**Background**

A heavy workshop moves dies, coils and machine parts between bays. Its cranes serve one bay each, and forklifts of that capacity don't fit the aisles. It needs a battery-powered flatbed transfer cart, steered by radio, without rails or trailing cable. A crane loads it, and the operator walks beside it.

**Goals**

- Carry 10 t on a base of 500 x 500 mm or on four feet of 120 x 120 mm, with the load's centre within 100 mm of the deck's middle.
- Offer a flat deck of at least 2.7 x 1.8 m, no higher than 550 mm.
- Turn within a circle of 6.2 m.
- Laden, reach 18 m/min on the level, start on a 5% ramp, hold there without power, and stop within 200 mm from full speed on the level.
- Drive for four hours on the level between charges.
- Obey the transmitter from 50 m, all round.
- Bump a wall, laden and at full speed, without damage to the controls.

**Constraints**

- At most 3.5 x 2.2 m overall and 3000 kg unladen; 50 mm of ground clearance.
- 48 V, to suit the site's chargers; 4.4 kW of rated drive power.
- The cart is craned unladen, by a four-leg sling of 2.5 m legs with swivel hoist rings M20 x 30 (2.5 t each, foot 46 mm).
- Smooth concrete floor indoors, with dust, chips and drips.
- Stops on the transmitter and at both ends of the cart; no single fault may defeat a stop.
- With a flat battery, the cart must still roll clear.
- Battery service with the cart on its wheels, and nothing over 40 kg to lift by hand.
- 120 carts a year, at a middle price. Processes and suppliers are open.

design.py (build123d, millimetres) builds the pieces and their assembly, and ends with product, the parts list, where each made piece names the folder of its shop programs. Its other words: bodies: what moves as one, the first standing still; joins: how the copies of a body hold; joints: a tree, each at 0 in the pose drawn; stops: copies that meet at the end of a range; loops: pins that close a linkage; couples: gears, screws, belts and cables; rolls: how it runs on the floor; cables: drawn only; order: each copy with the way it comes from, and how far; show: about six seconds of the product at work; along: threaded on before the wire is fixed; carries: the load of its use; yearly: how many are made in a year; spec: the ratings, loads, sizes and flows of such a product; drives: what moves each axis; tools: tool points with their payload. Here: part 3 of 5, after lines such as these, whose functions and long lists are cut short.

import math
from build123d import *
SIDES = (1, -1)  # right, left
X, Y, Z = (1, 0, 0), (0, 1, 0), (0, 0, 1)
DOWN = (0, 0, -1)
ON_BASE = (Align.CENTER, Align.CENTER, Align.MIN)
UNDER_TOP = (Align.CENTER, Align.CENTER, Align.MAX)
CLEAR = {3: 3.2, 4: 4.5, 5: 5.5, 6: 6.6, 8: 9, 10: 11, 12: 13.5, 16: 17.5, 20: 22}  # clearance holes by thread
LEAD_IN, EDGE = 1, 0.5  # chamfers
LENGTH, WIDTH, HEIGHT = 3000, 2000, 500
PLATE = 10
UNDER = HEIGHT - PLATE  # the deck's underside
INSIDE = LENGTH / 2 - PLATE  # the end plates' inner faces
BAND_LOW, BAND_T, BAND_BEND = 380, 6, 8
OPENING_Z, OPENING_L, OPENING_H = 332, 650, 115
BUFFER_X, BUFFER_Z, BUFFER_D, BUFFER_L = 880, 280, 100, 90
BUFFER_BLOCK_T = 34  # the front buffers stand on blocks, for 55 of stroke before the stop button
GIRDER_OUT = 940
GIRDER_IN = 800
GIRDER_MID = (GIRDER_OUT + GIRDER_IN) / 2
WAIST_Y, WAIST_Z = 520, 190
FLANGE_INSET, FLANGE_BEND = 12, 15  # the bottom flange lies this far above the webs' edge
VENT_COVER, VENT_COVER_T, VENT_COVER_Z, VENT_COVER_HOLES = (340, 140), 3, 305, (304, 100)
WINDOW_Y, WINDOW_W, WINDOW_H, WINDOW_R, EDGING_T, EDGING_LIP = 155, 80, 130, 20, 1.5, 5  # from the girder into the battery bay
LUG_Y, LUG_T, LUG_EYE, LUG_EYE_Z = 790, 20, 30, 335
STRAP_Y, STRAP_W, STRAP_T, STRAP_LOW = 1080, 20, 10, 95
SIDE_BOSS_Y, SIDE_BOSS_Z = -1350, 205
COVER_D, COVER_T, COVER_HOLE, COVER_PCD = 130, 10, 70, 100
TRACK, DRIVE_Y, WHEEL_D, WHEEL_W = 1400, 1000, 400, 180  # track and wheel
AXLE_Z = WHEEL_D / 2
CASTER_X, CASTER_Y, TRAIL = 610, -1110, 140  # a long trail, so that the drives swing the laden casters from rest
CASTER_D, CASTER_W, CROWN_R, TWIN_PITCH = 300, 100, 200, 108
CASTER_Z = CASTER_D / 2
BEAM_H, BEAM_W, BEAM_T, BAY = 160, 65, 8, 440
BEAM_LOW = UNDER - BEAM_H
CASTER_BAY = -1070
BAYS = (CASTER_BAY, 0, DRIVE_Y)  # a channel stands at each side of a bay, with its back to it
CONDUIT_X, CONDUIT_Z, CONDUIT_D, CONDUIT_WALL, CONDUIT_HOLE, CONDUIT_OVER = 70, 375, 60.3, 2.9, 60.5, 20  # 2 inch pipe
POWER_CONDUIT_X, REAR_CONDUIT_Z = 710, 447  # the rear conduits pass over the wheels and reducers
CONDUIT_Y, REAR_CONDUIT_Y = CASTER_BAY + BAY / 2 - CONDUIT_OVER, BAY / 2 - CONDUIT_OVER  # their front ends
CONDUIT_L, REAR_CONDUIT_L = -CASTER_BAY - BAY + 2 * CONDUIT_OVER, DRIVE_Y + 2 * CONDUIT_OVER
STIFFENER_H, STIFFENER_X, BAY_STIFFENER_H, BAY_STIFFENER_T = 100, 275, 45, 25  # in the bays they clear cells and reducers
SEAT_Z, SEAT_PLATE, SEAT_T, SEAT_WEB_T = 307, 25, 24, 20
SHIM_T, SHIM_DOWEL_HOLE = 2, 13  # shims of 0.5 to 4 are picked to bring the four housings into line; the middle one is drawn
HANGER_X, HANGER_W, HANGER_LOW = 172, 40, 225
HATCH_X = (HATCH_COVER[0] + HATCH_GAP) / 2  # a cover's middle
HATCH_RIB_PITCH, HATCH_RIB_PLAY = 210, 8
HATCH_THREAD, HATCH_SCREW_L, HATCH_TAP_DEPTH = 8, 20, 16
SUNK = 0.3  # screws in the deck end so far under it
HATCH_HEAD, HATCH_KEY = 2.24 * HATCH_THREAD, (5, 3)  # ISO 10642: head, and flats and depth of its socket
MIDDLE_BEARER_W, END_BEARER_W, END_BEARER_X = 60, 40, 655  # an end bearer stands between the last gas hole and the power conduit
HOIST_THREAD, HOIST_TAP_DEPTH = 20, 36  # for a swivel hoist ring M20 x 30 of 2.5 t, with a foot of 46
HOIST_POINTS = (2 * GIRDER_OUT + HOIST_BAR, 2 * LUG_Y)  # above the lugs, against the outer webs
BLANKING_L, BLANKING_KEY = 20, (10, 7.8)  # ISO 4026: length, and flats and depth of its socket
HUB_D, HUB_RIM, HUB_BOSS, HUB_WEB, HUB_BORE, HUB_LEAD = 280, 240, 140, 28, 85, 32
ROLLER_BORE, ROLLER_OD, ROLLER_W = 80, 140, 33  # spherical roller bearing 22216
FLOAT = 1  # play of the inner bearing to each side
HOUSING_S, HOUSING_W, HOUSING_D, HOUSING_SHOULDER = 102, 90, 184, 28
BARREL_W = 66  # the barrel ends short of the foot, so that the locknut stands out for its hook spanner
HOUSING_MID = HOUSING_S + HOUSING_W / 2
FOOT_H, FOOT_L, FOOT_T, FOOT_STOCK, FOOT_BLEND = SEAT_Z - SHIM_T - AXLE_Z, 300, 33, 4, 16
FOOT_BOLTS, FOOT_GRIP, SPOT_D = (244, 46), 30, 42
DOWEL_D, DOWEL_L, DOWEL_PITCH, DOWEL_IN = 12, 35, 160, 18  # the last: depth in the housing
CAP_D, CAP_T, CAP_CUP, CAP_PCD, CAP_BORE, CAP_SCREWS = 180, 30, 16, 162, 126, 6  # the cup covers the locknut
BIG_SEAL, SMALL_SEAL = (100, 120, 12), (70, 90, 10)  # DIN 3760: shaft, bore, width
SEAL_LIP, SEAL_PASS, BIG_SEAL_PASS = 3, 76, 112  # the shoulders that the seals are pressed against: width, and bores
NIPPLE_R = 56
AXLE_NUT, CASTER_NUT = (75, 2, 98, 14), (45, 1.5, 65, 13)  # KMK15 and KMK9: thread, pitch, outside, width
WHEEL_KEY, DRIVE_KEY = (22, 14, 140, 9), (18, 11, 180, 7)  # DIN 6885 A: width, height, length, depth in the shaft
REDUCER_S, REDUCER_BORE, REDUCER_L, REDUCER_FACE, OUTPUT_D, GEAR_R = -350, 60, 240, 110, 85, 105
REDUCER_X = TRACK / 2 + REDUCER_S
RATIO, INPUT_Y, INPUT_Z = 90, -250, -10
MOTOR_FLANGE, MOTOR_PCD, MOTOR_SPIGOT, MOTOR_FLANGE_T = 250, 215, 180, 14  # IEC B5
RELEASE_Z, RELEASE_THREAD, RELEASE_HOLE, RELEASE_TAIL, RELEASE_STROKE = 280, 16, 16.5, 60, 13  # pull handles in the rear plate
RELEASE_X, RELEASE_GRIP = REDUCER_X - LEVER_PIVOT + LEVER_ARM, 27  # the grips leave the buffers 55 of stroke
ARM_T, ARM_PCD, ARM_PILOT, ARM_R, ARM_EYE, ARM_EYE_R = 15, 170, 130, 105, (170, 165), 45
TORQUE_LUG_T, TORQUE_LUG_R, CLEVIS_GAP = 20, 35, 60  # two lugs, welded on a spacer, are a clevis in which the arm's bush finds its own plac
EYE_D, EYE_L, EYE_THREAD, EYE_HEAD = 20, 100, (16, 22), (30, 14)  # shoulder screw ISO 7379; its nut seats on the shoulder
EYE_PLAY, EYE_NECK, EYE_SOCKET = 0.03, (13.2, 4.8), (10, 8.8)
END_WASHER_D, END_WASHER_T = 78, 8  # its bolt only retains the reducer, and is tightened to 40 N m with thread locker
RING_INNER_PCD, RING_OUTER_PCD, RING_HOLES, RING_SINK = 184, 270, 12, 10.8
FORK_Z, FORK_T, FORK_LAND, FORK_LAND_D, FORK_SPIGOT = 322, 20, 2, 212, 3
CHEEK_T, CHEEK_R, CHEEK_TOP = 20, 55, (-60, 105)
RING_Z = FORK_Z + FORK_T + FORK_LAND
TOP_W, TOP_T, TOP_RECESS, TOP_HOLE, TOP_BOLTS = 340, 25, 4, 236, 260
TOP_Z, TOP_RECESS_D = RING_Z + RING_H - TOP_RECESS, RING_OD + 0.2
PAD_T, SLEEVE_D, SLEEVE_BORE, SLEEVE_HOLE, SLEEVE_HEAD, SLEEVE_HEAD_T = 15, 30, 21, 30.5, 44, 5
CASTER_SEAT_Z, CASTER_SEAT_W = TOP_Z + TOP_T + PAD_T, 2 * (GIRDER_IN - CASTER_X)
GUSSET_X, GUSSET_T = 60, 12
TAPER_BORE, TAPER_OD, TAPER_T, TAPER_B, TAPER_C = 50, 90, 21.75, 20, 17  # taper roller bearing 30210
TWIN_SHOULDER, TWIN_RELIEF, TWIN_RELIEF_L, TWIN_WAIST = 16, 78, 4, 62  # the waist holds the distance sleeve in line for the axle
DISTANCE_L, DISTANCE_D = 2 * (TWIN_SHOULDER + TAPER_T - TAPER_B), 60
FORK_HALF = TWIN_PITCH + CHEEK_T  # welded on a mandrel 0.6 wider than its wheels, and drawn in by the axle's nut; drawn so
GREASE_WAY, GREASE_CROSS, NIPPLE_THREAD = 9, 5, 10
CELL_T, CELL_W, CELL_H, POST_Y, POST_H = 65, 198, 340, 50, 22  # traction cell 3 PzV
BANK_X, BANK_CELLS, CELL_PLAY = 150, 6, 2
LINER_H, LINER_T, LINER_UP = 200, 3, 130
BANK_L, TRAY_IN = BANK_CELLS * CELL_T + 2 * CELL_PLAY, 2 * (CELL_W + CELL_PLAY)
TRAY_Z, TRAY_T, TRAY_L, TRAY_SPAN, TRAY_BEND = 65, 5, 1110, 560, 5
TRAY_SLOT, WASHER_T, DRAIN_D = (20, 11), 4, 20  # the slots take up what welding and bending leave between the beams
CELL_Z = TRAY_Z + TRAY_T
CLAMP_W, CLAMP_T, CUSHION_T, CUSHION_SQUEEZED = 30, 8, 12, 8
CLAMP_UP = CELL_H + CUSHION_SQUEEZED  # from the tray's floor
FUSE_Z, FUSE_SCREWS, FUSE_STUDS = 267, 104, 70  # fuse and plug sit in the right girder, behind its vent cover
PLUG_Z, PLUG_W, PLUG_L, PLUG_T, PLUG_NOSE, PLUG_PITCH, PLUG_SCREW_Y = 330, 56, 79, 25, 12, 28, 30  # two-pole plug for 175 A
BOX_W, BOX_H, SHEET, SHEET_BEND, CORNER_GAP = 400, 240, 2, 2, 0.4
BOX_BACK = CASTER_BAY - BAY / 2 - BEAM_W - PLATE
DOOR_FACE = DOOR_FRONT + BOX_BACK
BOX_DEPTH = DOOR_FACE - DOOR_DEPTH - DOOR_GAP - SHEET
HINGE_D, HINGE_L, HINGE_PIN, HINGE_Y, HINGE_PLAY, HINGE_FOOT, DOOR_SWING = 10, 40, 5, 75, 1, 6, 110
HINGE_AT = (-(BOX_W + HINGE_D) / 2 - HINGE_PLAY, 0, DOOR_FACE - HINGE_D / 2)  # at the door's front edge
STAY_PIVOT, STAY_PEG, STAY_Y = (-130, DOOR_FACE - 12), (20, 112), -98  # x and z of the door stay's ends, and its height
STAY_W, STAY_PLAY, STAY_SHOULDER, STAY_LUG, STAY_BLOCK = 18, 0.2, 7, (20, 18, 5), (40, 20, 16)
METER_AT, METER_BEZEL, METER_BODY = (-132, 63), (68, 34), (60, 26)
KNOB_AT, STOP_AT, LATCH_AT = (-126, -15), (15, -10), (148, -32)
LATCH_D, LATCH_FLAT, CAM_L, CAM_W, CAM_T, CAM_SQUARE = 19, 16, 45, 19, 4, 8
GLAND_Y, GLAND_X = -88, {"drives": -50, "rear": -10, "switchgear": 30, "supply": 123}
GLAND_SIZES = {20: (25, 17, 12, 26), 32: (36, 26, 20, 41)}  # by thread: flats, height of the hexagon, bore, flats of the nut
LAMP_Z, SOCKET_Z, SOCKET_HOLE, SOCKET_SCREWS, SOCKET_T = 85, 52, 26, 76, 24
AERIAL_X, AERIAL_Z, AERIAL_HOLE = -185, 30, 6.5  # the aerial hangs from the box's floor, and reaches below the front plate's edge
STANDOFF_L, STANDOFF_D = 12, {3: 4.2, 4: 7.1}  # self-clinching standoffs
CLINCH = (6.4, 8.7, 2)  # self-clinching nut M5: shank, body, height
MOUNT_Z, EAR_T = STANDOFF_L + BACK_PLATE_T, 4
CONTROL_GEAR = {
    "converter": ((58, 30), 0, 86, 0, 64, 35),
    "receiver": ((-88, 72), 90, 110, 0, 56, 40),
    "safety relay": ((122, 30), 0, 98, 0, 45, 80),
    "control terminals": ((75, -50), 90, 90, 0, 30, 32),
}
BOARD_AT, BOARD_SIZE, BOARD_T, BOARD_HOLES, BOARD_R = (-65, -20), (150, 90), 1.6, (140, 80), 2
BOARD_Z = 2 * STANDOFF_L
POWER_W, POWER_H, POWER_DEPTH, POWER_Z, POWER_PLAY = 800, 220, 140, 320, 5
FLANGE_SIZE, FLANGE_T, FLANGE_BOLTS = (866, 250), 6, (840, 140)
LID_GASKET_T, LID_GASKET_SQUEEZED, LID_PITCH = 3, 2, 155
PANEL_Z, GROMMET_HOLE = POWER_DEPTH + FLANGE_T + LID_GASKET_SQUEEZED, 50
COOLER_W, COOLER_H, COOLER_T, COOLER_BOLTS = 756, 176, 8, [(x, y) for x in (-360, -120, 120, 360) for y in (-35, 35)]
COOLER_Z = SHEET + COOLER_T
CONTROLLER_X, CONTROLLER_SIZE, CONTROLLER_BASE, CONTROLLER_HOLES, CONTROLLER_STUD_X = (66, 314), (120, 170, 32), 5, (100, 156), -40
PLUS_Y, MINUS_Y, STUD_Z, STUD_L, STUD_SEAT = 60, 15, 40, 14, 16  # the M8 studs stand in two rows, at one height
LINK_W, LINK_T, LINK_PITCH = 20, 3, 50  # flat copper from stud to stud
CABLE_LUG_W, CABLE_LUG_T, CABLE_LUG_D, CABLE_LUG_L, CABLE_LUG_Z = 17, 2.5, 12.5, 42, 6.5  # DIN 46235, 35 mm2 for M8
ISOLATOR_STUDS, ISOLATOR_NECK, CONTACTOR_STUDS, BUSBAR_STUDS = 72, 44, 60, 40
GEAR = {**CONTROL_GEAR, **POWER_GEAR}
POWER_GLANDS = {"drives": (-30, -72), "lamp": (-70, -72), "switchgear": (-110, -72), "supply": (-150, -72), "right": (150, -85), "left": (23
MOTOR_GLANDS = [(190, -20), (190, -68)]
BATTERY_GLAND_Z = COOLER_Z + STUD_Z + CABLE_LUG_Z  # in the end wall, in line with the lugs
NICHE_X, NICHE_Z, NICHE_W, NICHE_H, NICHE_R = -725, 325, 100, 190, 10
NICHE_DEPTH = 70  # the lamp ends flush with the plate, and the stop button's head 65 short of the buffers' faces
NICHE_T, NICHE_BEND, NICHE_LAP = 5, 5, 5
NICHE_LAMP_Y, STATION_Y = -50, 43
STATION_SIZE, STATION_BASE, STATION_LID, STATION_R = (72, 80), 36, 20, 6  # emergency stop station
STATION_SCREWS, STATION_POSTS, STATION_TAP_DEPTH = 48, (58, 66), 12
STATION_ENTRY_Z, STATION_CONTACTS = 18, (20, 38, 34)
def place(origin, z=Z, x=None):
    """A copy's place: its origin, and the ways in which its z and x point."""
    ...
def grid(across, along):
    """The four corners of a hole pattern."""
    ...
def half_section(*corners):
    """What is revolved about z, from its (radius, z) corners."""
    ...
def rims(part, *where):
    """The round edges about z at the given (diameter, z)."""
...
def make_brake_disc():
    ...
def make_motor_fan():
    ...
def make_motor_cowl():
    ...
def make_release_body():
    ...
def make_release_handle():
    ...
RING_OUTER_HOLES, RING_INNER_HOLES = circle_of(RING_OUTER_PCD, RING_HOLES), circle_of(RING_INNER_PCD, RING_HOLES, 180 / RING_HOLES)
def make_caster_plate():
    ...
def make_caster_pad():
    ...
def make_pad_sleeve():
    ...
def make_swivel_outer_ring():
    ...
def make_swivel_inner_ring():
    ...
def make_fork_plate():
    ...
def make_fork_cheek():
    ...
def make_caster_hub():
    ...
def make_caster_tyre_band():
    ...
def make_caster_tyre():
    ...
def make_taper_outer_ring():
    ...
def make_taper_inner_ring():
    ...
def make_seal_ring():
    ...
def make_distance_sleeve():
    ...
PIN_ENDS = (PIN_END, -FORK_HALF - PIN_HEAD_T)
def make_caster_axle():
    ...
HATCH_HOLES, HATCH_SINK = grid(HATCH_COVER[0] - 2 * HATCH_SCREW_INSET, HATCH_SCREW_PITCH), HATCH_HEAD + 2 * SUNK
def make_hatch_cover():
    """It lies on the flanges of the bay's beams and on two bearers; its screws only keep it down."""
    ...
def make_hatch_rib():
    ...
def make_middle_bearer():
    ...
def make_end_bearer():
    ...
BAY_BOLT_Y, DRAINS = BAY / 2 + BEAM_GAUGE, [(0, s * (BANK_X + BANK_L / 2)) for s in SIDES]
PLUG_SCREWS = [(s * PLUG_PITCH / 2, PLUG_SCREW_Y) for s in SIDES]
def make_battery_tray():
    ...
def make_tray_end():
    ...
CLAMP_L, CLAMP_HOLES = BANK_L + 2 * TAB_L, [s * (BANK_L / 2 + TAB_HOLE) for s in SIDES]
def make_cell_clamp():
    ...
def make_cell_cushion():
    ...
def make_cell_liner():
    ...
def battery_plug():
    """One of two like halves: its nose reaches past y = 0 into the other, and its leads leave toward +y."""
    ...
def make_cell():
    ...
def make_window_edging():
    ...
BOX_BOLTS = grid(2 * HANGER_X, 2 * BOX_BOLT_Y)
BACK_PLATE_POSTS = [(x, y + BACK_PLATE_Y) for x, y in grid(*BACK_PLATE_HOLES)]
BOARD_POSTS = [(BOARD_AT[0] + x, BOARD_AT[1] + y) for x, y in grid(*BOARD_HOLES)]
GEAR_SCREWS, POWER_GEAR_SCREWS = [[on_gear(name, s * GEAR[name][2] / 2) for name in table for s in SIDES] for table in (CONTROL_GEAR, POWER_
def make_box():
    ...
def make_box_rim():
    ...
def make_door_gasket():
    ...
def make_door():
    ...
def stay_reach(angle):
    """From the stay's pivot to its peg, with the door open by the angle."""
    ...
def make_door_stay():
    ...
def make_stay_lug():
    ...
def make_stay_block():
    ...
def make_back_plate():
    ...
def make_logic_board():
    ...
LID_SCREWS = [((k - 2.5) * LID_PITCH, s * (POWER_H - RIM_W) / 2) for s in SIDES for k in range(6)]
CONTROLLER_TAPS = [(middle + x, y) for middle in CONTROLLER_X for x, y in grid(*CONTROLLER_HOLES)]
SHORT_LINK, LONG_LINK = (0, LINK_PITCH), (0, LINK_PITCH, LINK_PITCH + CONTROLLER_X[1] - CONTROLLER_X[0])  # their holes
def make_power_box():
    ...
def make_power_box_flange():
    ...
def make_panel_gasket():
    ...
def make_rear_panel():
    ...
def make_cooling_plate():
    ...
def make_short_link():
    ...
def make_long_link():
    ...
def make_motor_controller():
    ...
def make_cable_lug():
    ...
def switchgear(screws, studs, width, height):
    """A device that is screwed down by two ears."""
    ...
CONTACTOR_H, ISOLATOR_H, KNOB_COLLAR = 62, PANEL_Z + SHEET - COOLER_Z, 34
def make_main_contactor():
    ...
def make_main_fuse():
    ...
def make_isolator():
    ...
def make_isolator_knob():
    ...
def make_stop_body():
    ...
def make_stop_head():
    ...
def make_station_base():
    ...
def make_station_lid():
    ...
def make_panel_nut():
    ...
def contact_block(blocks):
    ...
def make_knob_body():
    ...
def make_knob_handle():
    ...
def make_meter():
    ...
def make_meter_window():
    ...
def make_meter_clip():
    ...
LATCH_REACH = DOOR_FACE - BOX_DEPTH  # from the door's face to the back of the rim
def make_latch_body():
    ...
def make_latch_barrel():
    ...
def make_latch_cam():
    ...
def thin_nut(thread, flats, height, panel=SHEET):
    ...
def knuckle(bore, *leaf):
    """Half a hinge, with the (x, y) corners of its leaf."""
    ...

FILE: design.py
HINGE_WALL, HINGE_REACH = HINGE_D / 2 + HINGE_PLAY, HINGE_AT[2] - BOX_DEPTH - SHEET


def make_box_knuckle():
    r, end = HINGE_D / 2, HINGE_REACH + HINGE_FOOT
    return knuckle(HINGE_PIN, (0, 0), (r, 0), (r, HINGE_REACH), (HINGE_WALL, HINGE_REACH), (HINGE_WALL, end), (0, end))


def make_door_knuckle():
    r = HINGE_D / 2
    return knuckle(HINGE_PIN + 0.1, (0, -r), (HINGE_WALL, -r), (HINGE_WALL, 2 * r), (r - 2, 2 * r), (0, r))


def make_hinge_pin():
    with BuildPart() as pin:
        Cylinder(HINGE_PIN / 2, HINGE_L, align=UNDER_TOP)
        Cylinder(HINGE_D / 2 - 1, 3, align=ON_BASE)
        chamfer(rims(pin, (HINGE_PIN, -HINGE_L), (HINGE_D - 2, 3)), 0.8)
    return pin.part


def make_lamp_base():
    with BuildPart() as base:
        Cylinder(32, 20, align=ON_BASE)
        Cylinder(11, 18, align=UNDER_TOP)
    return base.part


def make_lamp_lens():
    with BuildPart() as lens:
        with Locations((0, 0, 20)):
            Cylinder(30, 50, align=ON_BASE)
        fillet(lens.edges().group_by(Axis.Z)[-1], 14)
        with Locations((0, 0, 20)):
            Cylinder(26, 38, align=ON_BASE, mode=Mode.SUBTRACT)
    return lens.part


def make_aerial():
    with BuildPart() as aerial:
        Cylinder(5, 70, align=ON_BASE)
        fillet(aerial.edges().group_by(Axis.Z)[-1], 4)
        Cylinder(3, 10, align=UNDER_TOP)
    return aerial.part


def make_charging_socket():
    with BuildPart() as socket:  # the plug goes in from +y, through the opening beside the box
        with BuildSketch():
            RectangleRounded(100, 36, 5)
        extrude(amount=SOCKET_T)
        fillet(socket.edges().group_by(Axis.Z)[-1], 3)
        Cylinder(SOCKET_HOLE / 2 - 0.3, 10, align=UNDER_TOP)
        for x, d in ((-20, 14), (0, 6), (20, 14)):
            with Locations(place((x, 18, SOCKET_T / 2), Y)):
                Hole(d / 2, 25)
        with Locations(*[(s * SOCKET_SCREWS / 2, 0) for s in SIDES]):
            Hole(CLEAR[5] / 2)
    return socket.part


def gland(d):
    flats, height, bore, _ = GLAND_SIZES[d]
    r = flats / 2 - 0.5
    with BuildPart() as part:
        with BuildSketch():
            RegularPolygon(flats / 2, 6, major_radius=False)
        extrude(amount=height)
        revolve(half_section((0, -9), (d / 2, -9), (d / 2, height), (r, height), (r, height + 5), (r - 4, height + 10), (0, height + 10)), Axis.Z)
        Hole(bore / 2)
    return part.part


def gland_nut(d):
    return thin_nut(d, GLAND_SIZES[d][3], 6)


def make_edge_grommet():
    r, bore = GROMMET_HOLE / 2, ISOLATOR_NECK / 2
    with BuildPart() as grommet:  # seals the isolator's neck in the lid
        revolve(half_section((bore, -3), (r + 4, -3), (r + 4, 0), (r, 0), (r, SHEET), (r + 4, SHEET), (r + 4, SHEET + 3), (bore, SHEET + 3)), Axis.Z)
    return grommet.part


# ======== Standard fasteners

def hex_bolt(d, length):
    flats, height = {8: (13, 5.3), 12: (18, 7.5), 16: (24, 10), 20: (30, 12.5)}[d]
    with BuildPart() as bolt:
        with BuildSketch():
            RegularPolygon(flats / 2, 6, major_radius=False)
        extrude(amount=height)
        Cylinder(d / 2, length, align=UNDER_TOP)
        chamfer(bolt.edges().group_by(Axis.Z)[0], 0.6)
    return bolt.part


def round_screw(d, length, head, height, key, edge):
    with BuildPart() as screw:
        Cylinder(head / 2, height, align=ON_BASE)
        fillet(screw.edges().group_by(Axis.Z)[-1], edge)
        Cylinder(d / 2, length, align=UNDER_TOP)
        chamfer(screw.edges().group_by(Axis.Z)[0], min(0.12 * d, 0.6))
        with BuildSketch(Plane.XY.offset(height)):
            RegularPolygon(key / 2, 6, major_radius=False)
        extrude(amount=-height / 2, mode=Mode.SUBTRACT)
    return screw.part


def socket_screw(d, length):
    head, key = {5: (8.5, 4), 8: (13, 6), 10: (16, 8)}[d]
    return round_screw(d, length, head, d, key, 0.1 * d)


def button_screw(d, length):
    head, height, key = {6: (10.5, 3.3, 4), 8: (14, 4.4, 5)}[d]
    return round_screw(d, length, head, height, key, 0.75 * height)


def pan_screw(d, length):
    head, height = {3: (5.6, 2.4), 4: (8, 3.1)}[d]
    return round_screw(d, length, head, height, d / 2, height / 2)


def make_hatch_screw():
    r, head = HATCH_THREAD / 2, HATCH_HEAD / 2
    with BuildPart() as screw:
        revolve(half_section((0, -HATCH_SCREW_L), (r, -HATCH_SCREW_L), (r, r - head), (head, 0), (0, 0)), Axis.Z)
        chamfer(rims(screw, (HATCH_THREAD, -HATCH_SCREW_L)), 0.8)
        with BuildSketch():
            RegularPolygon(HATCH_KEY[0] / 2, 6, major_radius=False)
        extrude(amount=-HATCH_KEY[1], mode=Mode.SUBTRACT)
    return screw.part


def make_blanking_screw():
    with BuildPart() as screw:  # keeps dirt out of a lifting boss while its hoist ring is off
        Cylinder(HOIST_THREAD / 2, BLANKING_L, align=UNDER_TOP)
        chamfer(rims(screw, (HOIST_THREAD, -BLANKING_L)), 0.6)
        with BuildSketch():
            RegularPolygon(BLANKING_KEY[0] / 2, 6, major_radius=False)
        extrude(amount=-BLANKING_KEY[1], mode=Mode.SUBTRACT)
    return screw.part


def make_stay_screw():
    shoulder = SHEET + 2.5 * STAY_PLAY
    with BuildPart() as screw:  # DIN 923
        Cylinder(5 / 2, 7, align=UNDER_TOP)
        Cylinder(STAY_SHOULDER / 2, shoulder, align=ON_BASE)
        with Locations((0, 0, shoulder)):
            Cylinder(5.5, 2.7, align=ON_BASE)
        with Locations((0, 0, shoulder + 2.7)):
            Box(1.2, 11, 1.3, align=UNDER_TOP, mode=Mode.SUBTRACT)
    return screw.part


def make_eye_bolt():
    (thread, thread_l), (head, head_h), (neck, neck_l) = EYE_THREAD, EYE_HEAD, EYE_NECK
    with BuildPart() as bolt:  # its ground shoulder takes the torque arm's pull in double shear; the thread only keeps it in
        revolve(half_section((0, -thread_l), (thread / 2, -thread_l), (thread / 2, -neck_l), (neck / 2, -neck_l), (neck / 2, 0), ((EYE_D - EYE_PLAY) / 2, 0),
                             ((EYE_D - EYE_PLAY) / 2, EYE_L), (head / 2, EYE_L), (head / 2, EYE_L + head_h), (0, EYE_L + head_h)), Axis.Z)
        chamfer(rims(bolt, (thread, -thread_l), (head, EYE_L + head_h)), LEAD_IN)
        chamfer(rims(bolt, (EYE_D, 0)), EDGE)
        with BuildSketch(Plane.XY.offset(EYE_L + head_h)):
            RegularPolygon(EYE_SOCKET[0] / 2, 6, major_radius=False)
        extrude(amount=-EYE_SOCKET[1], mode=Mode.SUBTRACT)
    return bolt.part


def make_clinch_nut():
    shank, body, height = CLINCH
    with BuildPart() as nut:
        Cylinder(body / 2, height, align=ON_BASE)
        Cylinder(shank / 2, 0.9, align=UNDER_TOP)
        Hole(5 / 2)
    return nut.part


def make_stud_nut():
    with BuildPart() as nut:
        with BuildSketch():
            RegularPolygon(6.5, 6, major_radius=False)
        extrude(amount=8)
        Cylinder(8.9, 1.5, align=ON_BASE)
        Hole(8 / 2)
    return nut.part


def make_dowel():
    with BuildPart() as dowel:
        Cylinder(DOWEL_D / 2, DOWEL_L, align=ON_BASE)
        chamfer(dowel.edges().filter_by(GeomType.CIRCLE), 1.2)
    return dowel.part


def nylon_nut(d):
    flats, hexagon, height = {8: (13, 6.8, 9.2), 16: (24, 14.8, 19.6)}[d]
    with BuildPart() as nut:
        with BuildSketch():
            RegularPolygon(flats / 2, 6, major_radius=False)
        extrude(amount=hexagon)
        Cylinder(0.45 * flats, height, align=ON_BASE)
        Hole(d / 2)
    return nut.part


# ======== Places

def across(x, y, z, t):
    """Places for a plate t thick that stands along the cart at each side, its inner face at x."""
    return [place((x if s > 0 else -x - t, y, z), X) for s in SIDES]


def flip(where):
    return where * Rot(0, 180, 0)


WHEEL_SETS = [place((s * TRACK / 2, DRIVE_Y, AXLE_Z), (s, 0, 0), (0, s, 0)) for s in SIDES]  # z outward, y up
OUTER_HOUSINGS = [w * Pos(0, 0, HOUSING_S) for w in WHEEL_SETS]
INNER_HOUSINGS = [flip(w) * Pos(0, 0, HOUSING_S) for w in WHEEL_SETS]
HOUSINGS = [h for pair in zip(OUTER_HOUSINGS, INNER_HOUSINGS) for h in pair]
CAP_FACES = [h * Pos(0, 0, BARREL_W + CAP_T) for h in HOUSINGS]
BEARINGS = [h * Pos(0, 0, HOUSING_SHOULDER + ROLLER_W / 2 + FLOAT * (k % 2)) for k, h in enumerate(HOUSINGS)]
SOLES = [h * Pos(0, FOOT_H, HOUSING_W / 2) * Rot(-90, 0, 0) for h in HOUSINGS]  # z up
REDUCERS = [Pos(s * REDUCER_X, DRIVE_Y, AXLE_Z) for s in SIDES]
MOTORS = [place((s * REDUCER_X, DRIVE_Y + INPUT_Y, AXLE_Z + INPUT_Z), Y, (-s, 0, 0)) for s in SIDES]  # terminal boxes inward
ARM_X = REDUCER_X - REDUCER_FACE - ARM_T
EYES = [place((s * (ARM_X + ARM_T / 2), DRIVE_Y + ARM_EYE[0], AXLE_Z + ARM_EYE[1]), (s, 0, 0)) for s in SIDES]
EYE_BOLTS = [e * Pos(0, 0, CLEVIS_GAP / 2 + TORQUE_LUG_T - EYE_L) for e in EYES]
CLEVIS_X = [s * (ARM_X + ARM_T / 2 + e * (CLEVIS_GAP + TORQUE_LUG_T) / 2) for s in SIDES for e in SIDES]  # the lugs' middles, each outer one first
RELEASES = [place((s * RELEASE_X, LENGTH / 2, RELEASE_Z), Y) for s in SIDES]
CASTERS = [Pos(s * CASTER_X, CASTER_Y, 0) for s in SIDES]
CASTER_AXLES = [place((s * CASTER_X, CASTER_Y + TRAIL, CASTER_Z), (s, 0, 0), Z) for s in SIDES]
TWINS = [a * Pos(0, 0, s * TWIN_PITCH / 2) for a in CASTER_AXLES for s in SIDES]
TWIN_ENDS = [end for t in TWINS for end in (t, flip(t))]
CELLS = [(s * (BANK_X + CELL_PLAY + (k + 0.5) * CELL_T), row * CELL_W / 2) for s in SIDES for row in (-1, 1) for k in range(BANK_CELLS)]
CLAMPS = [Pos(s * (BANK_X + BANK_L / 2), 0, CELL_Z + CLAMP_UP) for s in SIDES]
LINERS = [Pos(s * (BANK_X + BANK_L / 2), 0, CELL_Z + LINER_UP) * place((x * BANK_L / 2, y * TRAY_IN / 2, 0), (-x, -y, 0))
          for s in SIDES for x, y in ((s, 0), (-s, 0), (0, 1), (0, -1))]
MAIN_FUSE, BATTERY_PLUG = [place((GIRDER_IN + PLATE, 0, z), X, DOWN) for z in (FUSE_Z, PLUG_Z)]  # y along the cart
CART_PLUG = BATTERY_PLUG * Rot(0, 0, 180)
TRAY_BOLTS = [place((x, e * BAY_BOLT_Y, BEAM_LOW - TRAY_T), DOWN) for e in SIDES for x in BEAM_HOLES]
VENT_COVERS = [place((s * GIRDER_OUT, 0, VENT_COVER_Z), (s, 0, 0), (0, s, 0)) for s in SIDES]
BOX = place((0, BOX_BACK, OPENING_Z), (0, -1, 0))
POWER_BOX = place((0, LENGTH / 2 - POWER_DEPTH, POWER_Z), Y, (-1, 0, 0))
PANEL = POWER_BOX * Pos(0, 0, PANEL_Z)
METER, KNOB, LATCH = [BOX * Pos(*at, DOOR_FACE) for at in (METER_AT, KNOB_AT, LATCH_AT)]
NICHE = place((NICHE_X, LENGTH / 2 - NICHE_DEPTH, NICHE_Z), Y, (-1, 0, 0))
STATION = NICHE * Pos(0, STATION_Y, 0)
STOPS = [BOX * Pos(*STOP_AT, DOOR_FACE), STATION * Pos(0, 0, STATION_BASE + STATION_LID)]
LAMPS = [BOX * place((-BOX_W / 2, 0, LAMP_Z), (-1, 0, 0)), NICHE * Pos(0, NICHE_LAMP_Y, 0)]
AERIAL = BOX * place((AERIAL_X, -BOX_H / 2, AERIAL_Z), (0, -1, 0))
SOCKET = BOX * place((BOX_W / 2, 0, SOCKET_Z), X)
GLANDS = [*[flip(BOX * Pos(x, GLAND_Y, 0)) for x in GLAND_X.values()], *[flip(POWER_BOX * Pos(*at, 0)) for at in POWER_GLANDS.values()],
          *[POWER_BOX * place((-POWER_W / 2, y, BATTERY_GLAND_Z), (-1, 0, 0)) for y in (PLUS_Y, MINUS_Y)], STATION * place((0, STATION_SIZE[1] / 2, STATION_ENTRY_Z), Y)]
BIG_GLANDS = [flip(POWER_BOX * Pos(*at, 0)) for at in MOTOR_GLANDS]
STAY_WAY = stay_reach(0).normalized()
STAY_FOOT = BOX * place((STAY_PIVOT[0], STAY_Y, STAY_PIVOT[1]), Y, (-1, 0, 0))  # y toward the door's face
STAY = BOX * place((STAY_PIVOT[0], STAY_Y + STAY_PLAY, STAY_PIVOT[1]), Y, (STAY_WAY.X, 0, STAY_WAY.Y))
PEG = BOX * place((STAY_PEG[0], -BOX_H / 2, STAY_PEG[1]), Y, Z)
HINGES = [BOX * place((HINGE_AT[0], s * HINGE_Y, HINGE_AT[2]), Y) for s in SIDES]
ON_PLATE = {name: (BOX * Pos(*gear[0], MOUNT_Z) if name in CONTROL_GEAR else POWER_BOX * Pos(*gear[0], COOLER_Z)) * Rot(0, 0, gear[1]) for name, gear in GEAR.items()}
CONTROLLERS = [POWER_BOX * Pos(x, 0, COOLER_Z) for x in CONTROLLER_X]  # the right wheel's first
COOLER_BACK = [flip(POWER_BOX * Pos(x, y, 0)) for x, y in COOLER_BOLTS]
ISOLATOR_KNOB = ON_PLATE["isolator"] * Pos(0, 0, ISOLATOR_H)


def stud_seat(name, s):
    """The seat of a device's stud, with x away from the device; s is 1 for the stud toward the battery's glands."""
    return ON_PLATE[name] * Pos(0, s * GEAR[name][3] / 2, STUD_Z) * Rot(0, 0, 90 * s)


CABLE_LUGS = [*[MAIN_FUSE * Pos(0, s * FUSE_STUDS / 2, STUD_Z) * Rot(0, 0, 90 * s) for s in SIDES], stud_seat("isolator", 1), stud_seat("busbar", 1)]
SHORT_LINKS, LONG_LINKS = [[stud_seat(name, -1) for name in pair] for pair in (("isolator", "fuses"), ("contactor", "busbar"))]
STUD_NUTS = [*[lug * Pos(0, 0, CABLE_LUG_T) for lug in CABLE_LUGS],
             *[link * Pos(x, 0, LINK_T) for links, holes in ((SHORT_LINKS, SHORT_LINK), (LONG_LINKS, LONG_LINK)) for link in links for x in holes]]
CONDUITS = [place((s * CONDUIT_X, CONDUIT_Y, CONDUIT_Z), Y) for s in SIDES]
REAR_CONDUITS = [place((x, REAR_CONDUIT_Y, REAR_CONDUIT_Z), Y) for x in REAR_CONDUIT_X]
CONDUIT_ENDS = [end for pipes, length in ((CONDUITS, CONDUIT_L), (REAR_CONDUITS, REAR_CONDUIT_L)) for pipe in pipes for end in (pipe * Pos(0, 0, length), flip(pipe))]
BEAM_PLACES = [place((0, y + e * BAY / 2, BEAM_MID), Z, (e, 0, 0)) for y in BAYS for e in (-1, 1)]
SEAT_WEB_X = TRACK / 2 - HOUSING_MID
STIFFENER_ROWS = (SEAT_WEB_X, STIFFENER_X, 0, -STIFFENER_X, -SEAT_WEB_X)
BAY_STIFFENERS = [(x, y) for y in (CASTER_BAY, DRIVE_Y) for x in STIFFENER_ROWS[1:-1]]  # gussets and seat webs stand for the others
HATCH_COVERS = [Pos(s * HATCH_X, 0, UNDER) for s in SIDES]
HATCH_RIBS = [c * place(((e * HATCH_RIB_PITCH - BAY_STIFFENER_T) / 2, 0, -BAY_STIFFENER_H / 2), X) for c in HATCH_COVERS for e in SIDES]
LIFTING_BOSSES = [Pos(x, y, HEIGHT) for x, y in grid(*HOIST_POINTS)]


def copies(piece, places):
    return [where * piece for where in places]


if __name__ == "__main__":
    assembly = Compound(children=[
        Pos(0, 0, UNDER) * make_deck(),  # Deck-1
        place((0, -INSIDE, 0), (0, -1, 0)) * make_front_plate(),  # Front plate-1
        place((0, LENGTH / 2, 0), (0, -1, 0)) * make_rear_plate(),  # Rear plate-1
        NICHE * Pos(0, 0, -NICHE_T) * make_niche(),  # Niche-1
        *copies(make_side_band(), [place((s * GIRDER_OUT, 0, BAND_LOW), Z, (s, 0, 0)) for s in SIDES]),  # Side band
        *copies(make_outer_web(), across(GIRDER_OUT - PLATE, 0, 0, PLATE)),  # Outer web
        *copies(make_inner_web(), across(GIRDER_IN, 0, 0, PLATE)),  # Inner web
        *copies(make_top_flange(), [place((s * GIRDER_MID, 0, UNDER - PLATE), Z, Y) for s in SIDES]),  # Top flange
        *copies(make_bottom_flange(), [place((s * GIRDER_MID, 0, WAIST_Z + FLANGE_INSET), Z, Y) for s in SIDES]),  # Bottom flange
        *copies(make_tail_flange(), [place((s * GIRDER_MID, TAIL_Y, edge_z(TAIL_Y) + FLANGE_INSET), Z, Y) * Rot(0, -math.degrees(TAIL_SLOPE), 0) for s in SIDES]),  # Tail flange
        *copies(make_belly_diaphragm(), [place((s * GIRDER_MID, y + PLATE / 2, UNDER - PLATE), (0, -1, 0)) for s in SIDES for y in BELLY_WALL_Y]),  # Belly diaphragm
        *copies(make_waist_diaphragm(), [place((s * GIRDER_MID, y + PLATE / 2, UNDER - PLATE), (0, -1, 0)) for s in SIDES for y in WAIST_WALL_Y]),  # Waist diaphragm
        *copies(make_seat_gusset(), [place((s * GIRDER_MID, DRIVE_Y + e * GUSSET_X + PLATE / 2, UNDER - PLATE), (0, -1, 0)) for s in SIDES for e in SIDES]),  # Seat gusset
        *copies(make_lifting_lug(), [place((s * GIRDER_OUT, e * LUG_Y + s * LUG_T / 2, BAND_LOW), (0, -s, 0), (s, 0, 0)) for s in SIDES for e in SIDES]),  # Lifting lug
        *copies(make_lifting_boss(), LIFTING_BOSSES),  # Lifting boss
        *copies(make_blanking_screw(), [b * Pos(0, 0, -SUNK) for b in LIFTING_BOSSES]),  # Blanking screw
        *copies(make_web_strap(), [place((s * GIRDER_OUT, e * STRAP_Y, (BAND_LOW + STRAP_LOW) / 2), (s, 0, 0), Z) for s in SIDES for e in SIDES]),  # Web strap
        *copies(make_tapped_boss(), [place((s * GIRDER_OUT, SIDE_BOSS_Y, SIDE_BOSS_Z), (s, 0, 0)) for s in SIDES]),  # Lashing boss
        *copies(make_buffer_seat(), [place((s * GIRDER_MID, e * INSIDE, BUFFER_Z), (0, -e, 0), (s, 0, 0)) for s in SIDES for e in SIDES]),  # Buffer seat
        *copies(make_buffer_block(), [place((s * BUFFER_X, -LENGTH / 2, BUFFER_Z), (0, -1, 0)) for s in SIDES]),  # Buffer block
        *copies(make_buffer(), [place((s * BUFFER_X, e * LENGTH / 2 - BUFFER_BLOCK_T * (e < 0), BUFFER_Z), (0, e, 0)) for e in (-1, 1) for s in SIDES]),  # Buffer

        *copies(make_axle_cover(), [place((s * GIRDER_OUT, DRIVE_Y, AXLE_Z), (s, 0, 0)) for s in SIDES]),  # Axle cover
        *copies(button_screw(8, 20), [place((s * (GIRDER_OUT + COVER_T), DRIVE_Y + y, AXLE_Z + z), (s, 0, 0)) for s in SIDES for y, z in COVER_SCREWS]),  # Cover screw
        *copies(make_vent_cover(), VENT_COVERS),  # Vent cover
        *copies(button_screw(6, 12), [c * Pos(x, y, VENT_COVER_T) for c in VENT_COVERS for x, y in grid(*VENT_COVER_HOLES)]),  # Vent screw
        *copies(make_cross_beam(), BEAM_PLACES[:3]),  # Cross beam
        *copies(make_vent_beam(), BEAM_PLACES[3:]),  # Vent beam
        *copies(make_bay_stiffener(), [place((x - BAY_STIFFENER_T / 2, y, UNDER - BAY_STIFFENER_H / 2), X) for x, y in BAY_STIFFENERS]),  # Bay stiffener
        *copies(make_front_stiffener(), [place((x - PLATE / 2, CASTER_BAY / 2, UNDER), X) for x in STIFFENER_ROWS]),  # Front stiffener
        *copies(make_rear_stiffener(), [place((x - PLATE / 2, DRIVE_Y / 2, UNDER), X) for x in STIFFENER_ROWS]),  # Rear stiffener
        *copies(make_conduit(), CONDUITS),  # Conduit
        *copies(make_rear_conduit(), REAR_CONDUITS),  # Rear conduit
        *copies(make_conduit_bush(), CONDUIT_ENDS),  # Conduit bush
        *copies(make_wheel_seat(), [sole * Pos(0, 0, SHIM_T) * Rot(0, 0, 180) for sole in SOLES]),  # Wheel seat
        *copies(make_seat_web(), across(SEAT_WEB_X - SEAT_WEB_T / 2, DRIVE_Y, (UNDER + SEAT_Z + SEAT_T) / 2, SEAT_WEB_T)),  # Seat web
        *copies(make_torque_lug(), [place((x - TORQUE_LUG_T / 2, DRIVE_Y + ARM_EYE[0], AXLE_Z + ARM_EYE[1]), X) for x in CLEVIS_X]),  # Torque lug
        *copies(make_beam_rib(), [place((x - PLATE / 2, DRIVE_Y + BAY / 2 + BEAM_T, BEAM_MID), X) for x in CLEVIS_X]),  # Beam rib
        *copies(make_caster_seat(), [Pos(s * CASTER_X, CASTER_BAY, CASTER_SEAT_Z) for s in SIDES]),  # Caster seat
        *copies(make_caster_gusset(), [place((s * CASTER_X + e * GUSSET_X - GUSSET_T / 2, CASTER_BAY, (UNDER + CASTER_SEAT_Z + SEAT_PLATE) / 2), X) for s in SIDES for e in SIDES]),  # Caster gusset
        *copies(make_box_hanger(), [place((s * HANGER_X, BOX_BACK, HANGER_LOW + HANGER_L / 2), Y, Z) for s in SIDES]),  # Box hanger

        *copies(make_drive_axle(), WHEEL_SETS),  # Drive axle
        *copies(parallel_key(*WHEEL_KEY), [w * Pos(HUB_BORE / 2 - WHEEL_KEY[3], 0, 0) for w in WHEEL_SETS]),  # Wheel key
        *copies(parallel_key(*DRIVE_KEY), [w * Pos(REDUCER_BORE / 2 - DRIVE_KEY[3], 0, REDUCER_S) for w in WHEEL_SETS]),  # Drive key
        *copies(make_drive_hub(), WHEEL_SETS),  # Drive hub
        *copies(make_drive_tyre_band(), WHEEL_SETS),  # Drive tyre band
        *copies(make_drive_tyre(), WHEEL_SETS),  # Drive tyre
        *copies(make_axle_spacer(), [w * Pos(0, 0, WHEEL_W / 2) for w in WHEEL_SETS]),  # Axle spacer
        *copies(make_bearing_housing(), HOUSINGS),  # Bearing housing
        *copies(make_dowel(), [sole * Pos(x, y, -DOWEL_IN) for sole in SOLES for x, y in SEAT_DOWELS]),  # Dowel
        *copies(make_housing_shim(), SOLES),  # Housing shim
        *copies(ring(37, 21, 3, 0), [flip(sole * Pos(x, y, -FOOT_GRIP)) for sole in SOLES for x, y in SEAT_TAPS]),  # Housing washer
        *copies(hex_bolt(20, 55), [flip(sole * Pos(x, y, -FOOT_GRIP - 3)) for sole in SOLES for x, y in SEAT_TAPS]),  # Housing bolt
        *copies(lip_seal(*BIG_SEAL), [flip(h * Pos(0, 0, SEAL_LIP + BIG_SEAL[2])) for h in HOUSINGS]),  # Housing seal
        *copies(make_roller_outer_ring(), BEARINGS),  # Axle bearing outer ring
        *copies(make_roller_inner_ring(), BEARINGS),  # Axle bearing inner ring
        *copies(locknut(*AXLE_NUT), [b * Pos(0, 0, ROLLER_W / 2) for b in BEARINGS]),  # Axle locknut
        *copies(make_blind_cap(), [h * Pos(0, 0, BARREL_W) for h in OUTER_HOUSINGS]),  # Blind cap
        *copies(make_seal_cap(), [h * Pos(0, 0, BARREL_W) for h in INNER_HOUSINGS]),  # Seal cap
        *copies(lip_seal(*SMALL_SEAL), [flip(h * Pos(0, 0, BARREL_W + CAP_CUP + SEAL_LIP + SMALL_SEAL[2])) for h in INNER_HOUSINGS]),  # Cap seal
        *copies(socket_screw(8, 45), [face * Pos(x, y, 0) for face in CAP_FACES for x, y in CAP_HOLES]),  # Cap screw
        *copies(nipple(False), CAP_FACES[::2]),  # Cap nipple
        *copies(nipple(True), [face * Pos(0, -NIPPLE_R, 0) * Rot(0, 0, -90) for face in CAP_FACES[1::2]]),  # Angled nipple
        *copies(make_reducer_case(), REDUCERS),  # Reducer case
        *copies(make_reducer_output(), [w * Pos(0, 0, REDUCER_S) for w in WHEEL_SETS]),  # Reducer output
        *copies(make_reducer_input(), MOTORS),  # Reducer input
        *copies(make_end_washer(), [flip(w) * Pos(0, 0, REDUCER_L / 2 - REDUCER_S) for w in WHEEL_SETS]),  # End washer
        *copies(hex_bolt(16, 50), [flip(w) * Pos(0, 0, REDUCER_L / 2 - REDUCER_S + END_WASHER_T) for w in WHEEL_SETS]),  # End bolt
        *copies(make_motor_housing(), MOTORS),  # Motor housing
        *copies(make_motor_stator(), MOTORS),  # Motor stator
        *copies(make_motor_rotor(), MOTORS),  # Motor rotor
        *copies(make_hall_board(), MOTORS),  # Hall board
        *copies(make_brake_coil(), MOTORS),  # Brake coil
        *copies(make_brake_lever(), MOTORS),  # Brake lever
        *copies(make_brake_plate(), MOTORS),  # Brake plate
        *copies(make_brake_disc(), MOTORS),  # Brake disc
        *copies(make_motor_fan(), MOTORS),  # Motor fan
        *copies(make_motor_cowl(), MOTORS),  # Motor cowl
        *copies(hex_bolt(12, 30), [flip(m * Pos(x, y, -MOTOR_FLANGE_T)) for m in MOTORS for x, y in MOTOR_BOLTS]),  # Motor bolt
        *copies(make_torque_arm(), across(ARM_X, DRIVE_Y, AXLE_Z, ARM_T)),  # Torque arm
        *copies(hex_bolt(16, 35), [place((s * ARM_X, DRIVE_Y + y, AXLE_Z + z), (-s, 0, 0)) for s in SIDES for y, z in ARM_BOLTS]),  # Arm bolt
        *copies(make_arm_bush(), EYES),  # Arm bush
        *copies(make_eye_bolt(), EYE_BOLTS),  # Eye bolt
        *copies(nylon_nut(EYE_THREAD[0]), [flip(b) for b in EYE_BOLTS]),  # Eye nut
        *copies(make_release_body(), RELEASES),  # Release body
        *copies(make_release_handle(), RELEASES),  # Release handle
        *copies(thin_nut(RELEASE_THREAD, 22, 6, PLATE), RELEASES),  # Release nut

        *copies(make_caster_pad(), [c * Pos(0, 0, TOP_Z + TOP_T) for c in CASTERS]),  # Caster pad
        *copies(make_caster_plate(), [c * Pos(0, 0, TOP_Z) for c in CASTERS]),  # Caster plate
        *copies(make_pad_sleeve(), [c * Pos(x, y, TOP_Z) for c in CASTERS for x, y in grid(TOP_BOLTS, TOP_BOLTS)]),  # Pad sleeve
        *copies(hex_bolt(20, 65), [flip(c * Pos(x, y, TOP_Z - SLEEVE_HEAD_T)) for c in CASTERS for x, y in grid(TOP_BOLTS, TOP_BOLTS)]),  # Caster bolt
        *copies(make_swivel_outer_ring(), [c * Pos(0, 0, RING_Z) for c in CASTERS]),  # Swivel outer ring
        *copies(make_swivel_inner_ring(), [c * Pos(0, 0, RING_Z) for c in CASTERS]),  # Swivel inner ring
        *copies(socket_screw(10, 40), [flip(c * Pos(x, y, RING_Z + RING_SINK)) for c in CASTERS for x, y in RING_OUTER_HOLES]),  # Ring screw
        *copies(make_fork_plate(), [c * Pos(0, 0, FORK_Z) for c in CASTERS]),  # Fork plate
        *copies(socket_screw(10, 40), [flip(c * Pos(x, y, FORK_Z)) for c in CASTERS for x, y in RING_INNER_HOLES]),  # Fork screw
        *copies(make_fork_cheek(), [c * side for c in CASTERS for side in across(FORK_HALF - CHEEK_T, TRAIL, CASTER_Z, CHEEK_T)]),  # Fork cheek
        *copies(make_caster_axle(), CASTER_AXLES),  # Caster axle
        *copies(locknut(*CASTER_NUT), [a * Pos(0, 0, FORK_HALF) for a in CASTER_AXLES]),  # Caster locknut
        *copies(nipple(False), [a * place((0, 0, end), (0, 0, s)) for a in CASTER_AXLES for s, end in zip(SIDES, PIN_ENDS)]),  # Caster nipple
        *copies(make_caster_hub(), TWINS),  # Caster hub
        *copies(make_caster_tyre_band(), TWINS),  # Caster tyre band
        *copies(make_caster_tyre(), TWINS),  # Caster tyre
        *copies(make_taper_outer_ring(), [e * Pos(0, 0, TWIN_SHOULDER) for e in TWIN_ENDS]),  # Wheel bearing outer ring
        *copies(make_taper_inner_ring(), [e * Pos(0, 0, TWIN_SHOULDER) for e in TWIN_ENDS]),  # Wheel bearing inner ring
        *copies(make_distance_sleeve(), [t * Pos(0, 0, -DISTANCE_L / 2) for t in TWINS]),  # Distance sleeve
        *copies(make_seal_ring(), [e * Pos(0, 0, TWIN_SHOULDER + TAPER_T) for e in TWIN_ENDS]),  # Seal ring
        *copies(lip_seal(*SMALL_SEAL), [e * Pos(0, 0, CASTER_W / 2 - LEAD_IN - SMALL_SEAL[2]) for e in TWIN_ENDS]),  # Wheel seal

        place((0, 0, TRAY_Z), Z, Y) * make_battery_tray(),  # Battery tray-1
        *copies(make_tray_end(), [place((s * (BANK_X + BANK_L * (e > 0)), 0, CELL_Z), (s * e, 0, 0), Z) for s in SIDES for e in SIDES]),  # Tray end
        *copies(make_cell_liner(), LINERS),  # Cell liner
        *copies(make_cell(), [Pos(x, y, CELL_Z) for x, y in CELLS]),  # Cell
        *copies(make_cell_clamp(), CLAMPS),  # Cell clamp
        *copies(make_cell_cushion(), [c * Pos(0, 0, -CUSHION_T) for c in CLAMPS]),  # Cell cushion
        *copies(hex_bolt(8, 25), [c * Pos(x, 0, CLAMP_T) for c in CLAMPS for x in CLAMP_HOLES]),  # Clamp bolt
        *copies(nylon_nut(8), [flip(c * Pos(x, 0, -TRAY_T)) for c in CLAMPS for x in CLAMP_HOLES]),  # Clamp nut
        MAIN_FUSE * make_main_fuse(),  # Main fuse-1
        *copies(pan_screw(4, 8), [MAIN_FUSE * Pos(0, s * FUSE_SCREWS / 2, EAR_T) for s in SIDES]),  # Fuse screw
        BATTERY_PLUG * battery_plug(),  # Battery plug-1
        CART_PLUG * battery_plug(),  # Cart plug-1
        *copies(button_screw(6, 35), [CART_PLUG * Pos(x, y, PLUG_T) for x, y in PLUG_SCREWS]),  # Plug screw
        *copies(make_window_edging(), [place((GIRDER_IN + PLATE / 2, s * WINDOW_Y, VENT_COVER_Z), X) for s in SIDES]),  # Window edging
        *copies(ring(23, 8.4, WASHER_T, 0), TRAY_BOLTS),  # Tray washer
        *copies(hex_bolt(8, 20), [b * Pos(0, 0, WASHER_T) for b in TRAY_BOLTS]),  # Tray bolt
        place((0, 0, UNDER), Z, Y) * make_middle_bearer(),  # Middle bearer-1
        *copies(make_end_bearer(), [place((s * END_BEARER_X, 0, UNDER), Z, (0, s, 0)) for s in SIDES]),  # End bearer
        *copies(make_hatch_cover(), HATCH_COVERS),  # Hatch cover
        *copies(make_hatch_rib(), HATCH_RIBS),  # Hatch rib
        *copies(make_hatch_screw(), [c * Pos(x, y, PLATE - SUNK) for c in HATCH_COVERS for x, y in HATCH_HOLES]),  # Hatch screw

        POWER_BOX * make_power_box(),  # Power box-1
        POWER_BOX * Pos(0, 0, POWER_DEPTH) * make_power_box_flange(),  # Power box flange-1
        *copies(button_screw(8, 16), [POWER_BOX * Pos(x, y, POWER_DEPTH + FLANGE_T) for x, y in grid(*FLANGE_BOLTS)]),  # Flange screw
        POWER_BOX * Pos(0, 0, SHEET) * make_cooling_plate(),  # Cooling plate-1
        *copies(ring(10, 5.3, 1, 0), COOLER_BACK),  # Cooling plate washer
        *copies(socket_screw(5, 10), [b * Pos(0, 0, 1) for b in COOLER_BACK]),  # Cooling plate bolt
        *copies(make_motor_controller(), CONTROLLERS),  # Motor controller
        *copies(socket_screw(5, 12), [POWER_BOX * Pos(x, y, COOLER_Z + CONTROLLER_BASE) for x, y in CONTROLLER_TAPS]),  # Controller screw
        ON_PLATE["isolator"] * make_isolator(),  # Isolator-1
        ISOLATOR_KNOB * make_isolator_knob(),  # Isolator knob-1
        ON_PLATE["fuses"] * switchgear(*GEAR["fuses"][2:]),  # Fuse block-1
        ON_PLATE["contactor"] * make_main_contactor(),  # Main contactor-1
        ON_PLATE["busbar"] * switchgear(*GEAR["busbar"][2:]),  # Minus busbar-1
        ON_PLATE["precharge"] * switchgear(*GEAR["precharge"][2:]),  # Precharge unit-1
        ON_PLATE["power terminals"] * switchgear(*GEAR["power terminals"][2:]),  # Power terminals-1
        *copies(pan_screw(4, 10), [POWER_BOX * Pos(x, y, COOLER_Z + EAR_T) for x, y in POWER_GEAR_SCREWS]),  # Power gear screw
        *copies(make_short_link(), SHORT_LINKS),  # Short link
        *copies(make_long_link(), LONG_LINKS),  # Long link
        *copies(make_cable_lug(), CABLE_LUGS),  # Cable lug
        *copies(make_stud_nut(), STUD_NUTS),  # Stud nut
        *copies(gland(32), BIG_GLANDS),  # Motor gland
        *copies(gland_nut(32), BIG_GLANDS),  # Motor gland nut
        PANEL * Pos(0, 0, -LID_GASKET_SQUEEZED) * make_panel_gasket(),  # Panel gasket-1
        PANEL * make_rear_panel(),  # Rear panel-1
        PANEL * Pos(*GEAR["isolator"][0], 0) * make_edge_grommet(),  # Edge grommet-1
        *copies(button_screw(6, 12), [PANEL * Pos(x, y, SHEET) for x, y in LID_SCREWS]),  # Panel screw
        STATION * make_station_base(),  # Stop station base-1
        *copies(pan_screw(4, 8), [NICHE * Pos(x, y, SHEET) for x, y in STATION_TAPS]),  # Station screw
        STOPS[1] * make_station_lid(),  # Stop station lid-1
        STOPS[1] * make_stop_head(),  # Stop station head-1
        *copies(pan_screw(4, 30), [STOPS[1] * Pos(x, y, 0) for x, y in grid(*STATION_POSTS)]),  # Station lid screw

        BOX * make_box(),  # Box-1
        BOX * Pos(0, 0, BOX_DEPTH) * make_box_rim(),  # Box rim-1
        BOX * Pos(0, 0, BOX_DEPTH + SHEET) * make_door_gasket(),  # Door gasket-1
        BOX * Pos(0, 0, DOOR_FACE) * Rot(180, 0, 0) * make_door(),  # Door-1
        *copies(make_box_knuckle(), [h * Pos(0, 0, -HINGE_L / 2) for h in HINGES]),  # Box knuckle
        *copies(make_door_knuckle(), [h * Pos(0, 0, 0.2) for h in HINGES]),  # Door knuckle
        *copies(make_hinge_pin(), [h * Pos(0, 0, HINGE_L / 2 + 0.4) for h in HINGES]),  # Hinge pin
        STAY * make_door_stay(),  # Door stay-1
        STAY_FOOT * Pos(0, 0, -STAY_LUG[2]) * make_stay_lug(),  # Stay lug-1
        STAY_FOOT * make_stay_screw(),  # Stay screw-1
        PEG * Pos(0, 0, SHEET) * make_stay_block(),  # Stay block-1
        flip(PEG) * socket_screw(8, 30),  # Stay peg-1
        *copies(socket_screw(8, 12), [BOX * Pos(x, y, SHEET) for x, y in BOX_BOLTS]),  # Box screw
        *copies(ring(STANDOFF_D[4], 4, STANDOFF_L, 0), [BOX * Pos(x, y, 0) for x, y in BACK_PLATE_POSTS]),  # Plate standoff
        BOX * Pos(0, 0, STANDOFF_L) * make_back_plate(),  # Back plate-1
        *copies(pan_screw(4, 10), [BOX * Pos(x, y, MOUNT_Z) for x, y in BACK_PLATE_POSTS]),  # Plate screw
        *copies(ring(STANDOFF_D[3], 3, STANDOFF_L, 0), [BOX * Pos(x, y, STANDOFF_L) for x, y in BOARD_POSTS]),  # Board standoff

        BOX * Pos(*BOARD_AT, BOARD_Z) * make_logic_board(),  # Logic board-1
        *copies(pan_screw(3, 8), [BOX * Pos(x, y, BOARD_Z + BOARD_T) for x, y in BOARD_POSTS]),  # Board screw
        ON_PLATE["converter"] * switchgear(*GEAR["converter"][2:]),  # Converter-1
        ON_PLATE["receiver"] * switchgear(*GEAR["receiver"][2:]),  # Radio receiver-1
        ON_PLATE["safety relay"] * switchgear(*GEAR["safety relay"][2:]),  # Safety relay-1
        ON_PLATE["control terminals"] * switchgear(*GEAR["control terminals"][2:]),  # Control terminals-1
        *copies(pan_screw(4, 8), [BOX * Pos(x, y, MOUNT_Z + EAR_T) for x, y in GEAR_SCREWS]),  # Switchgear screw
        *copies(gland(20), GLANDS),  # Gland
        *copies(gland_nut(20), GLANDS),  # Gland nut
        METER * make_meter(),  # Battery meter-1
        METER * make_meter_window(),  # Meter window-1
        METER * make_meter_clip(),  # Meter clip-1
        KNOB * make_knob_body(),  # Power switch body-1
        KNOB * make_knob_handle(),  # Power switch knob-1
        KNOB * make_panel_nut(),  # Power switch nut-1
        KNOB * contact_block(1),  # Power switch contacts-1
        STOPS[0] * make_stop_body(),  # Stop button body-1
        STOPS[0] * make_stop_head(),  # Stop button head-1
        STOPS[0] * make_panel_nut(),  # Stop button nut-1
        STOPS[0] * contact_block(2),  # Stop button contacts-1
        LATCH * make_latch_body(),  # Latch body-1
        LATCH * make_latch_barrel(),  # Latch barrel-1
        LATCH * make_latch_cam(),  # Latch cam-1
        flip(LATCH * Pos(0, 0, -LATCH_REACH - CAM_T)) * ring(12, 4.3, 1, 0),  # Cam washer-1
        flip(LATCH * Pos(0, 0, -LATCH_REACH - CAM_T - 1)) * pan_screw(4, 10),  # Cam screw-1
        LATCH * thin_nut(LATCH_D, 22, 3),  # Latch nut-1
        *copies(make_lamp_base(), LAMPS),  # Sounder lamp base
        *copies(make_lamp_lens(), LAMPS),  # Sounder lamp lens
        *copies(make_panel_nut(), [LAMPS[0], LAMPS[1] * Pos(0, 0, SHEET - NICHE_T)]),  # Sounder lamp nut
        AERIAL * make_aerial(),  # Aerial-1
        AERIAL * thin_nut(6, 8, 2),  # Aerial nut-1
        SOCKET * make_charging_socket(),  # Charging socket-1
        *copies(socket_screw(5, 30), [SOCKET * Pos(s * SOCKET_SCREWS / 2, 0, SOCKET_T) for s in SIDES]),  # Socket screw
        *copies(make_clinch_nut(), [flip(SOCKET * Pos(s * SOCKET_SCREWS / 2, 0, -SHEET)) for s in SIDES]),  # Socket nut
    ])


# ======== The product

YELLOW, BLACK, GREY, RED = "#f6c416 paint", "#25262a paint", "#d3d6d1 paint", "#e2261f plastic"
S235, S355, C45, CRMO, IRON, DC01 = "mild steel S235", "structural steel S355", "steel C45", "alloy steel 42CrMo4", "ductile iron", "steel DC01"


def made(material, finish, *names):
    return {name: {"folder": name.lower().replace(" ", "_"), "material": material, "finish": finish} for name in names}


def unit(title, *parts):
    """The parts of one bought unit: name, material, finish, grams, and its threads if it has any."""
    return {name: {"bought": title, "material": material, "finish": finish, "grams": grams, **({"threads": threads} if threads else {})}
            for name, material, finish, grams, *threads in parts}


def thread(male, d, pitch, start, end):
    ends = [[0, 0, p] if isinstance(p, (int, float)) else list(p) for p in (start, end)]
    return {"male": male, "d": d, "pitch": pitch, "from": ends[0], "to": ends[1]}


def panel_device(name, finish, grams, length):
    return (name, "PA6", finish, grams, thread(True, 22, 1.5, 0, -length))


def panel_nut(name):
    return (name, "PA6", "grey plastic", 4, thread(False, 22, 1.5, -SHEET, -SHEET - 6))


def seal_named(name, size):
    return unit("rotary shaft seal {} x {} x {}, type A, nbr".format(*size), (name, "rubber NBR", "black rubber", round(0.7 * size[1])))


def locknut_named(name, size, title, grams):
    return unit(f"bearing locknut {title} with integral locking device, M{size[0]} x {size[1]}", (name, C45, "blackened steel", grams, thread(False, *size[:2], 0, size[3])))


def studs(*points):
    return [thread(True, 8, 1.25, (x, y, STUD_Z + STUD_L), (x, y, STUD_Z)) for x, y in points]


def stud_pair(apart):
    return studs(*[(0, s * apart / 2) for s in SIDES])


def gland_named(name, title, d, grams):
    return unit(title, (name, "PA6", "light grey plastic", grams, thread(True, d, 1.5, 0, -9)),
                (f"{name} nut", "PA6", "light grey plastic", d / 10, thread(False, d, 1.5, -SHEET, -SHEET - 6)))


NIPPLE = ("zinc steel", "zinc steel", 6, thread(True, NIPPLE_THREAD, 1, 0, -5.5))
# Bolts are class 8.8. Those without a locking nut are set with medium thread-locker, which also seals the box's screws and standoffs.
STANDARD = {
    "Cover screw": "ISO7380 M8x20", "Vent screw": "ISO7380 M6x12", "Dowel": "ISO2338 12x35", "Housing washer": "ISO7089 M20", "Housing bolt": "ISO4017 M20x55",
    "Cap screw": "ISO4762 M8x45", "End bolt": "ISO4017 M16x50", "Motor bolt": "ISO4017 M12x30", "Arm bolt": "ISO4017 M16x35",
    "Eye nut": "ISO7040 M16", "Caster bolt": "ISO4017 M20x65", "Ring screw": "ISO4762 M10x40",
    "Fork screw": "ISO4762 M10x40", "Clamp bolt": "ISO4017 M8x25", "Clamp nut": "ISO7040 M8", "Fuse screw": "ISO7045 M4x8",
    "Plug screw": "ISO7380 M6x35", "Tray bolt": "ISO4017 M8x20", "Flange screw": "ISO7380 M8x16", "Power gear screw": "ISO7045 M4x10",
    "Cooling plate washer": "ISO7089 M5", "Cooling plate bolt": "ISO4762 M5x10", "Stay peg": "ISO4762 M8x30",
    "Controller screw": "ISO4762 M5x12", "Box screw": "ISO4762 M8x12", "Plate standoff": "STANDOFF M4x12", "Plate screw": "ISO7045 M4x10",
    "Board standoff": "STANDOFF M3x12", "Board screw": "ISO7045 M3x8", "Switchgear screw": "ISO7045 M4x8", "Socket screw": "ISO4762 M5x30",
    "Cam screw": "ISO7045 M4x10", "Socket nut": "CLINCH M5", "Panel screw": "ISO7380 M6x12", "Station screw": "ISO7045 M4x8", "Station lid screw": "ISO7045 M4x30",
}
PIECES = {
    **made(S235, YELLOW, "Front plate", "Buffer block", "Rear plate", "Side band", "Niche", "Lifting boss", "Middle bearer", "End bearer"),
    **made(S355, YELLOW, "Deck", "Hatch cover", "Hatch rib"),
    **made(S235, BLACK, "Outer web", "Inner web", "Top flange", "Bottom flange", "Tail flange", "Belly diaphragm", "Waist diaphragm",
           "Seat gusset", "Buffer seat", "Lifting lug", "Web strap", "Axle cover", "Vent cover",
           "Conduit", "Rear conduit", "Wheel seat",
           "Seat web", "Torque lug", "Beam rib", "Caster seat", "Caster gusset", "Box hanger", "Torque arm", "Battery tray", "Tray end", "Cell clamp"),
    "Lashing boss": {"folder": "tapped_boss", "material": S235, "finish": "#4a4c50 paint"},
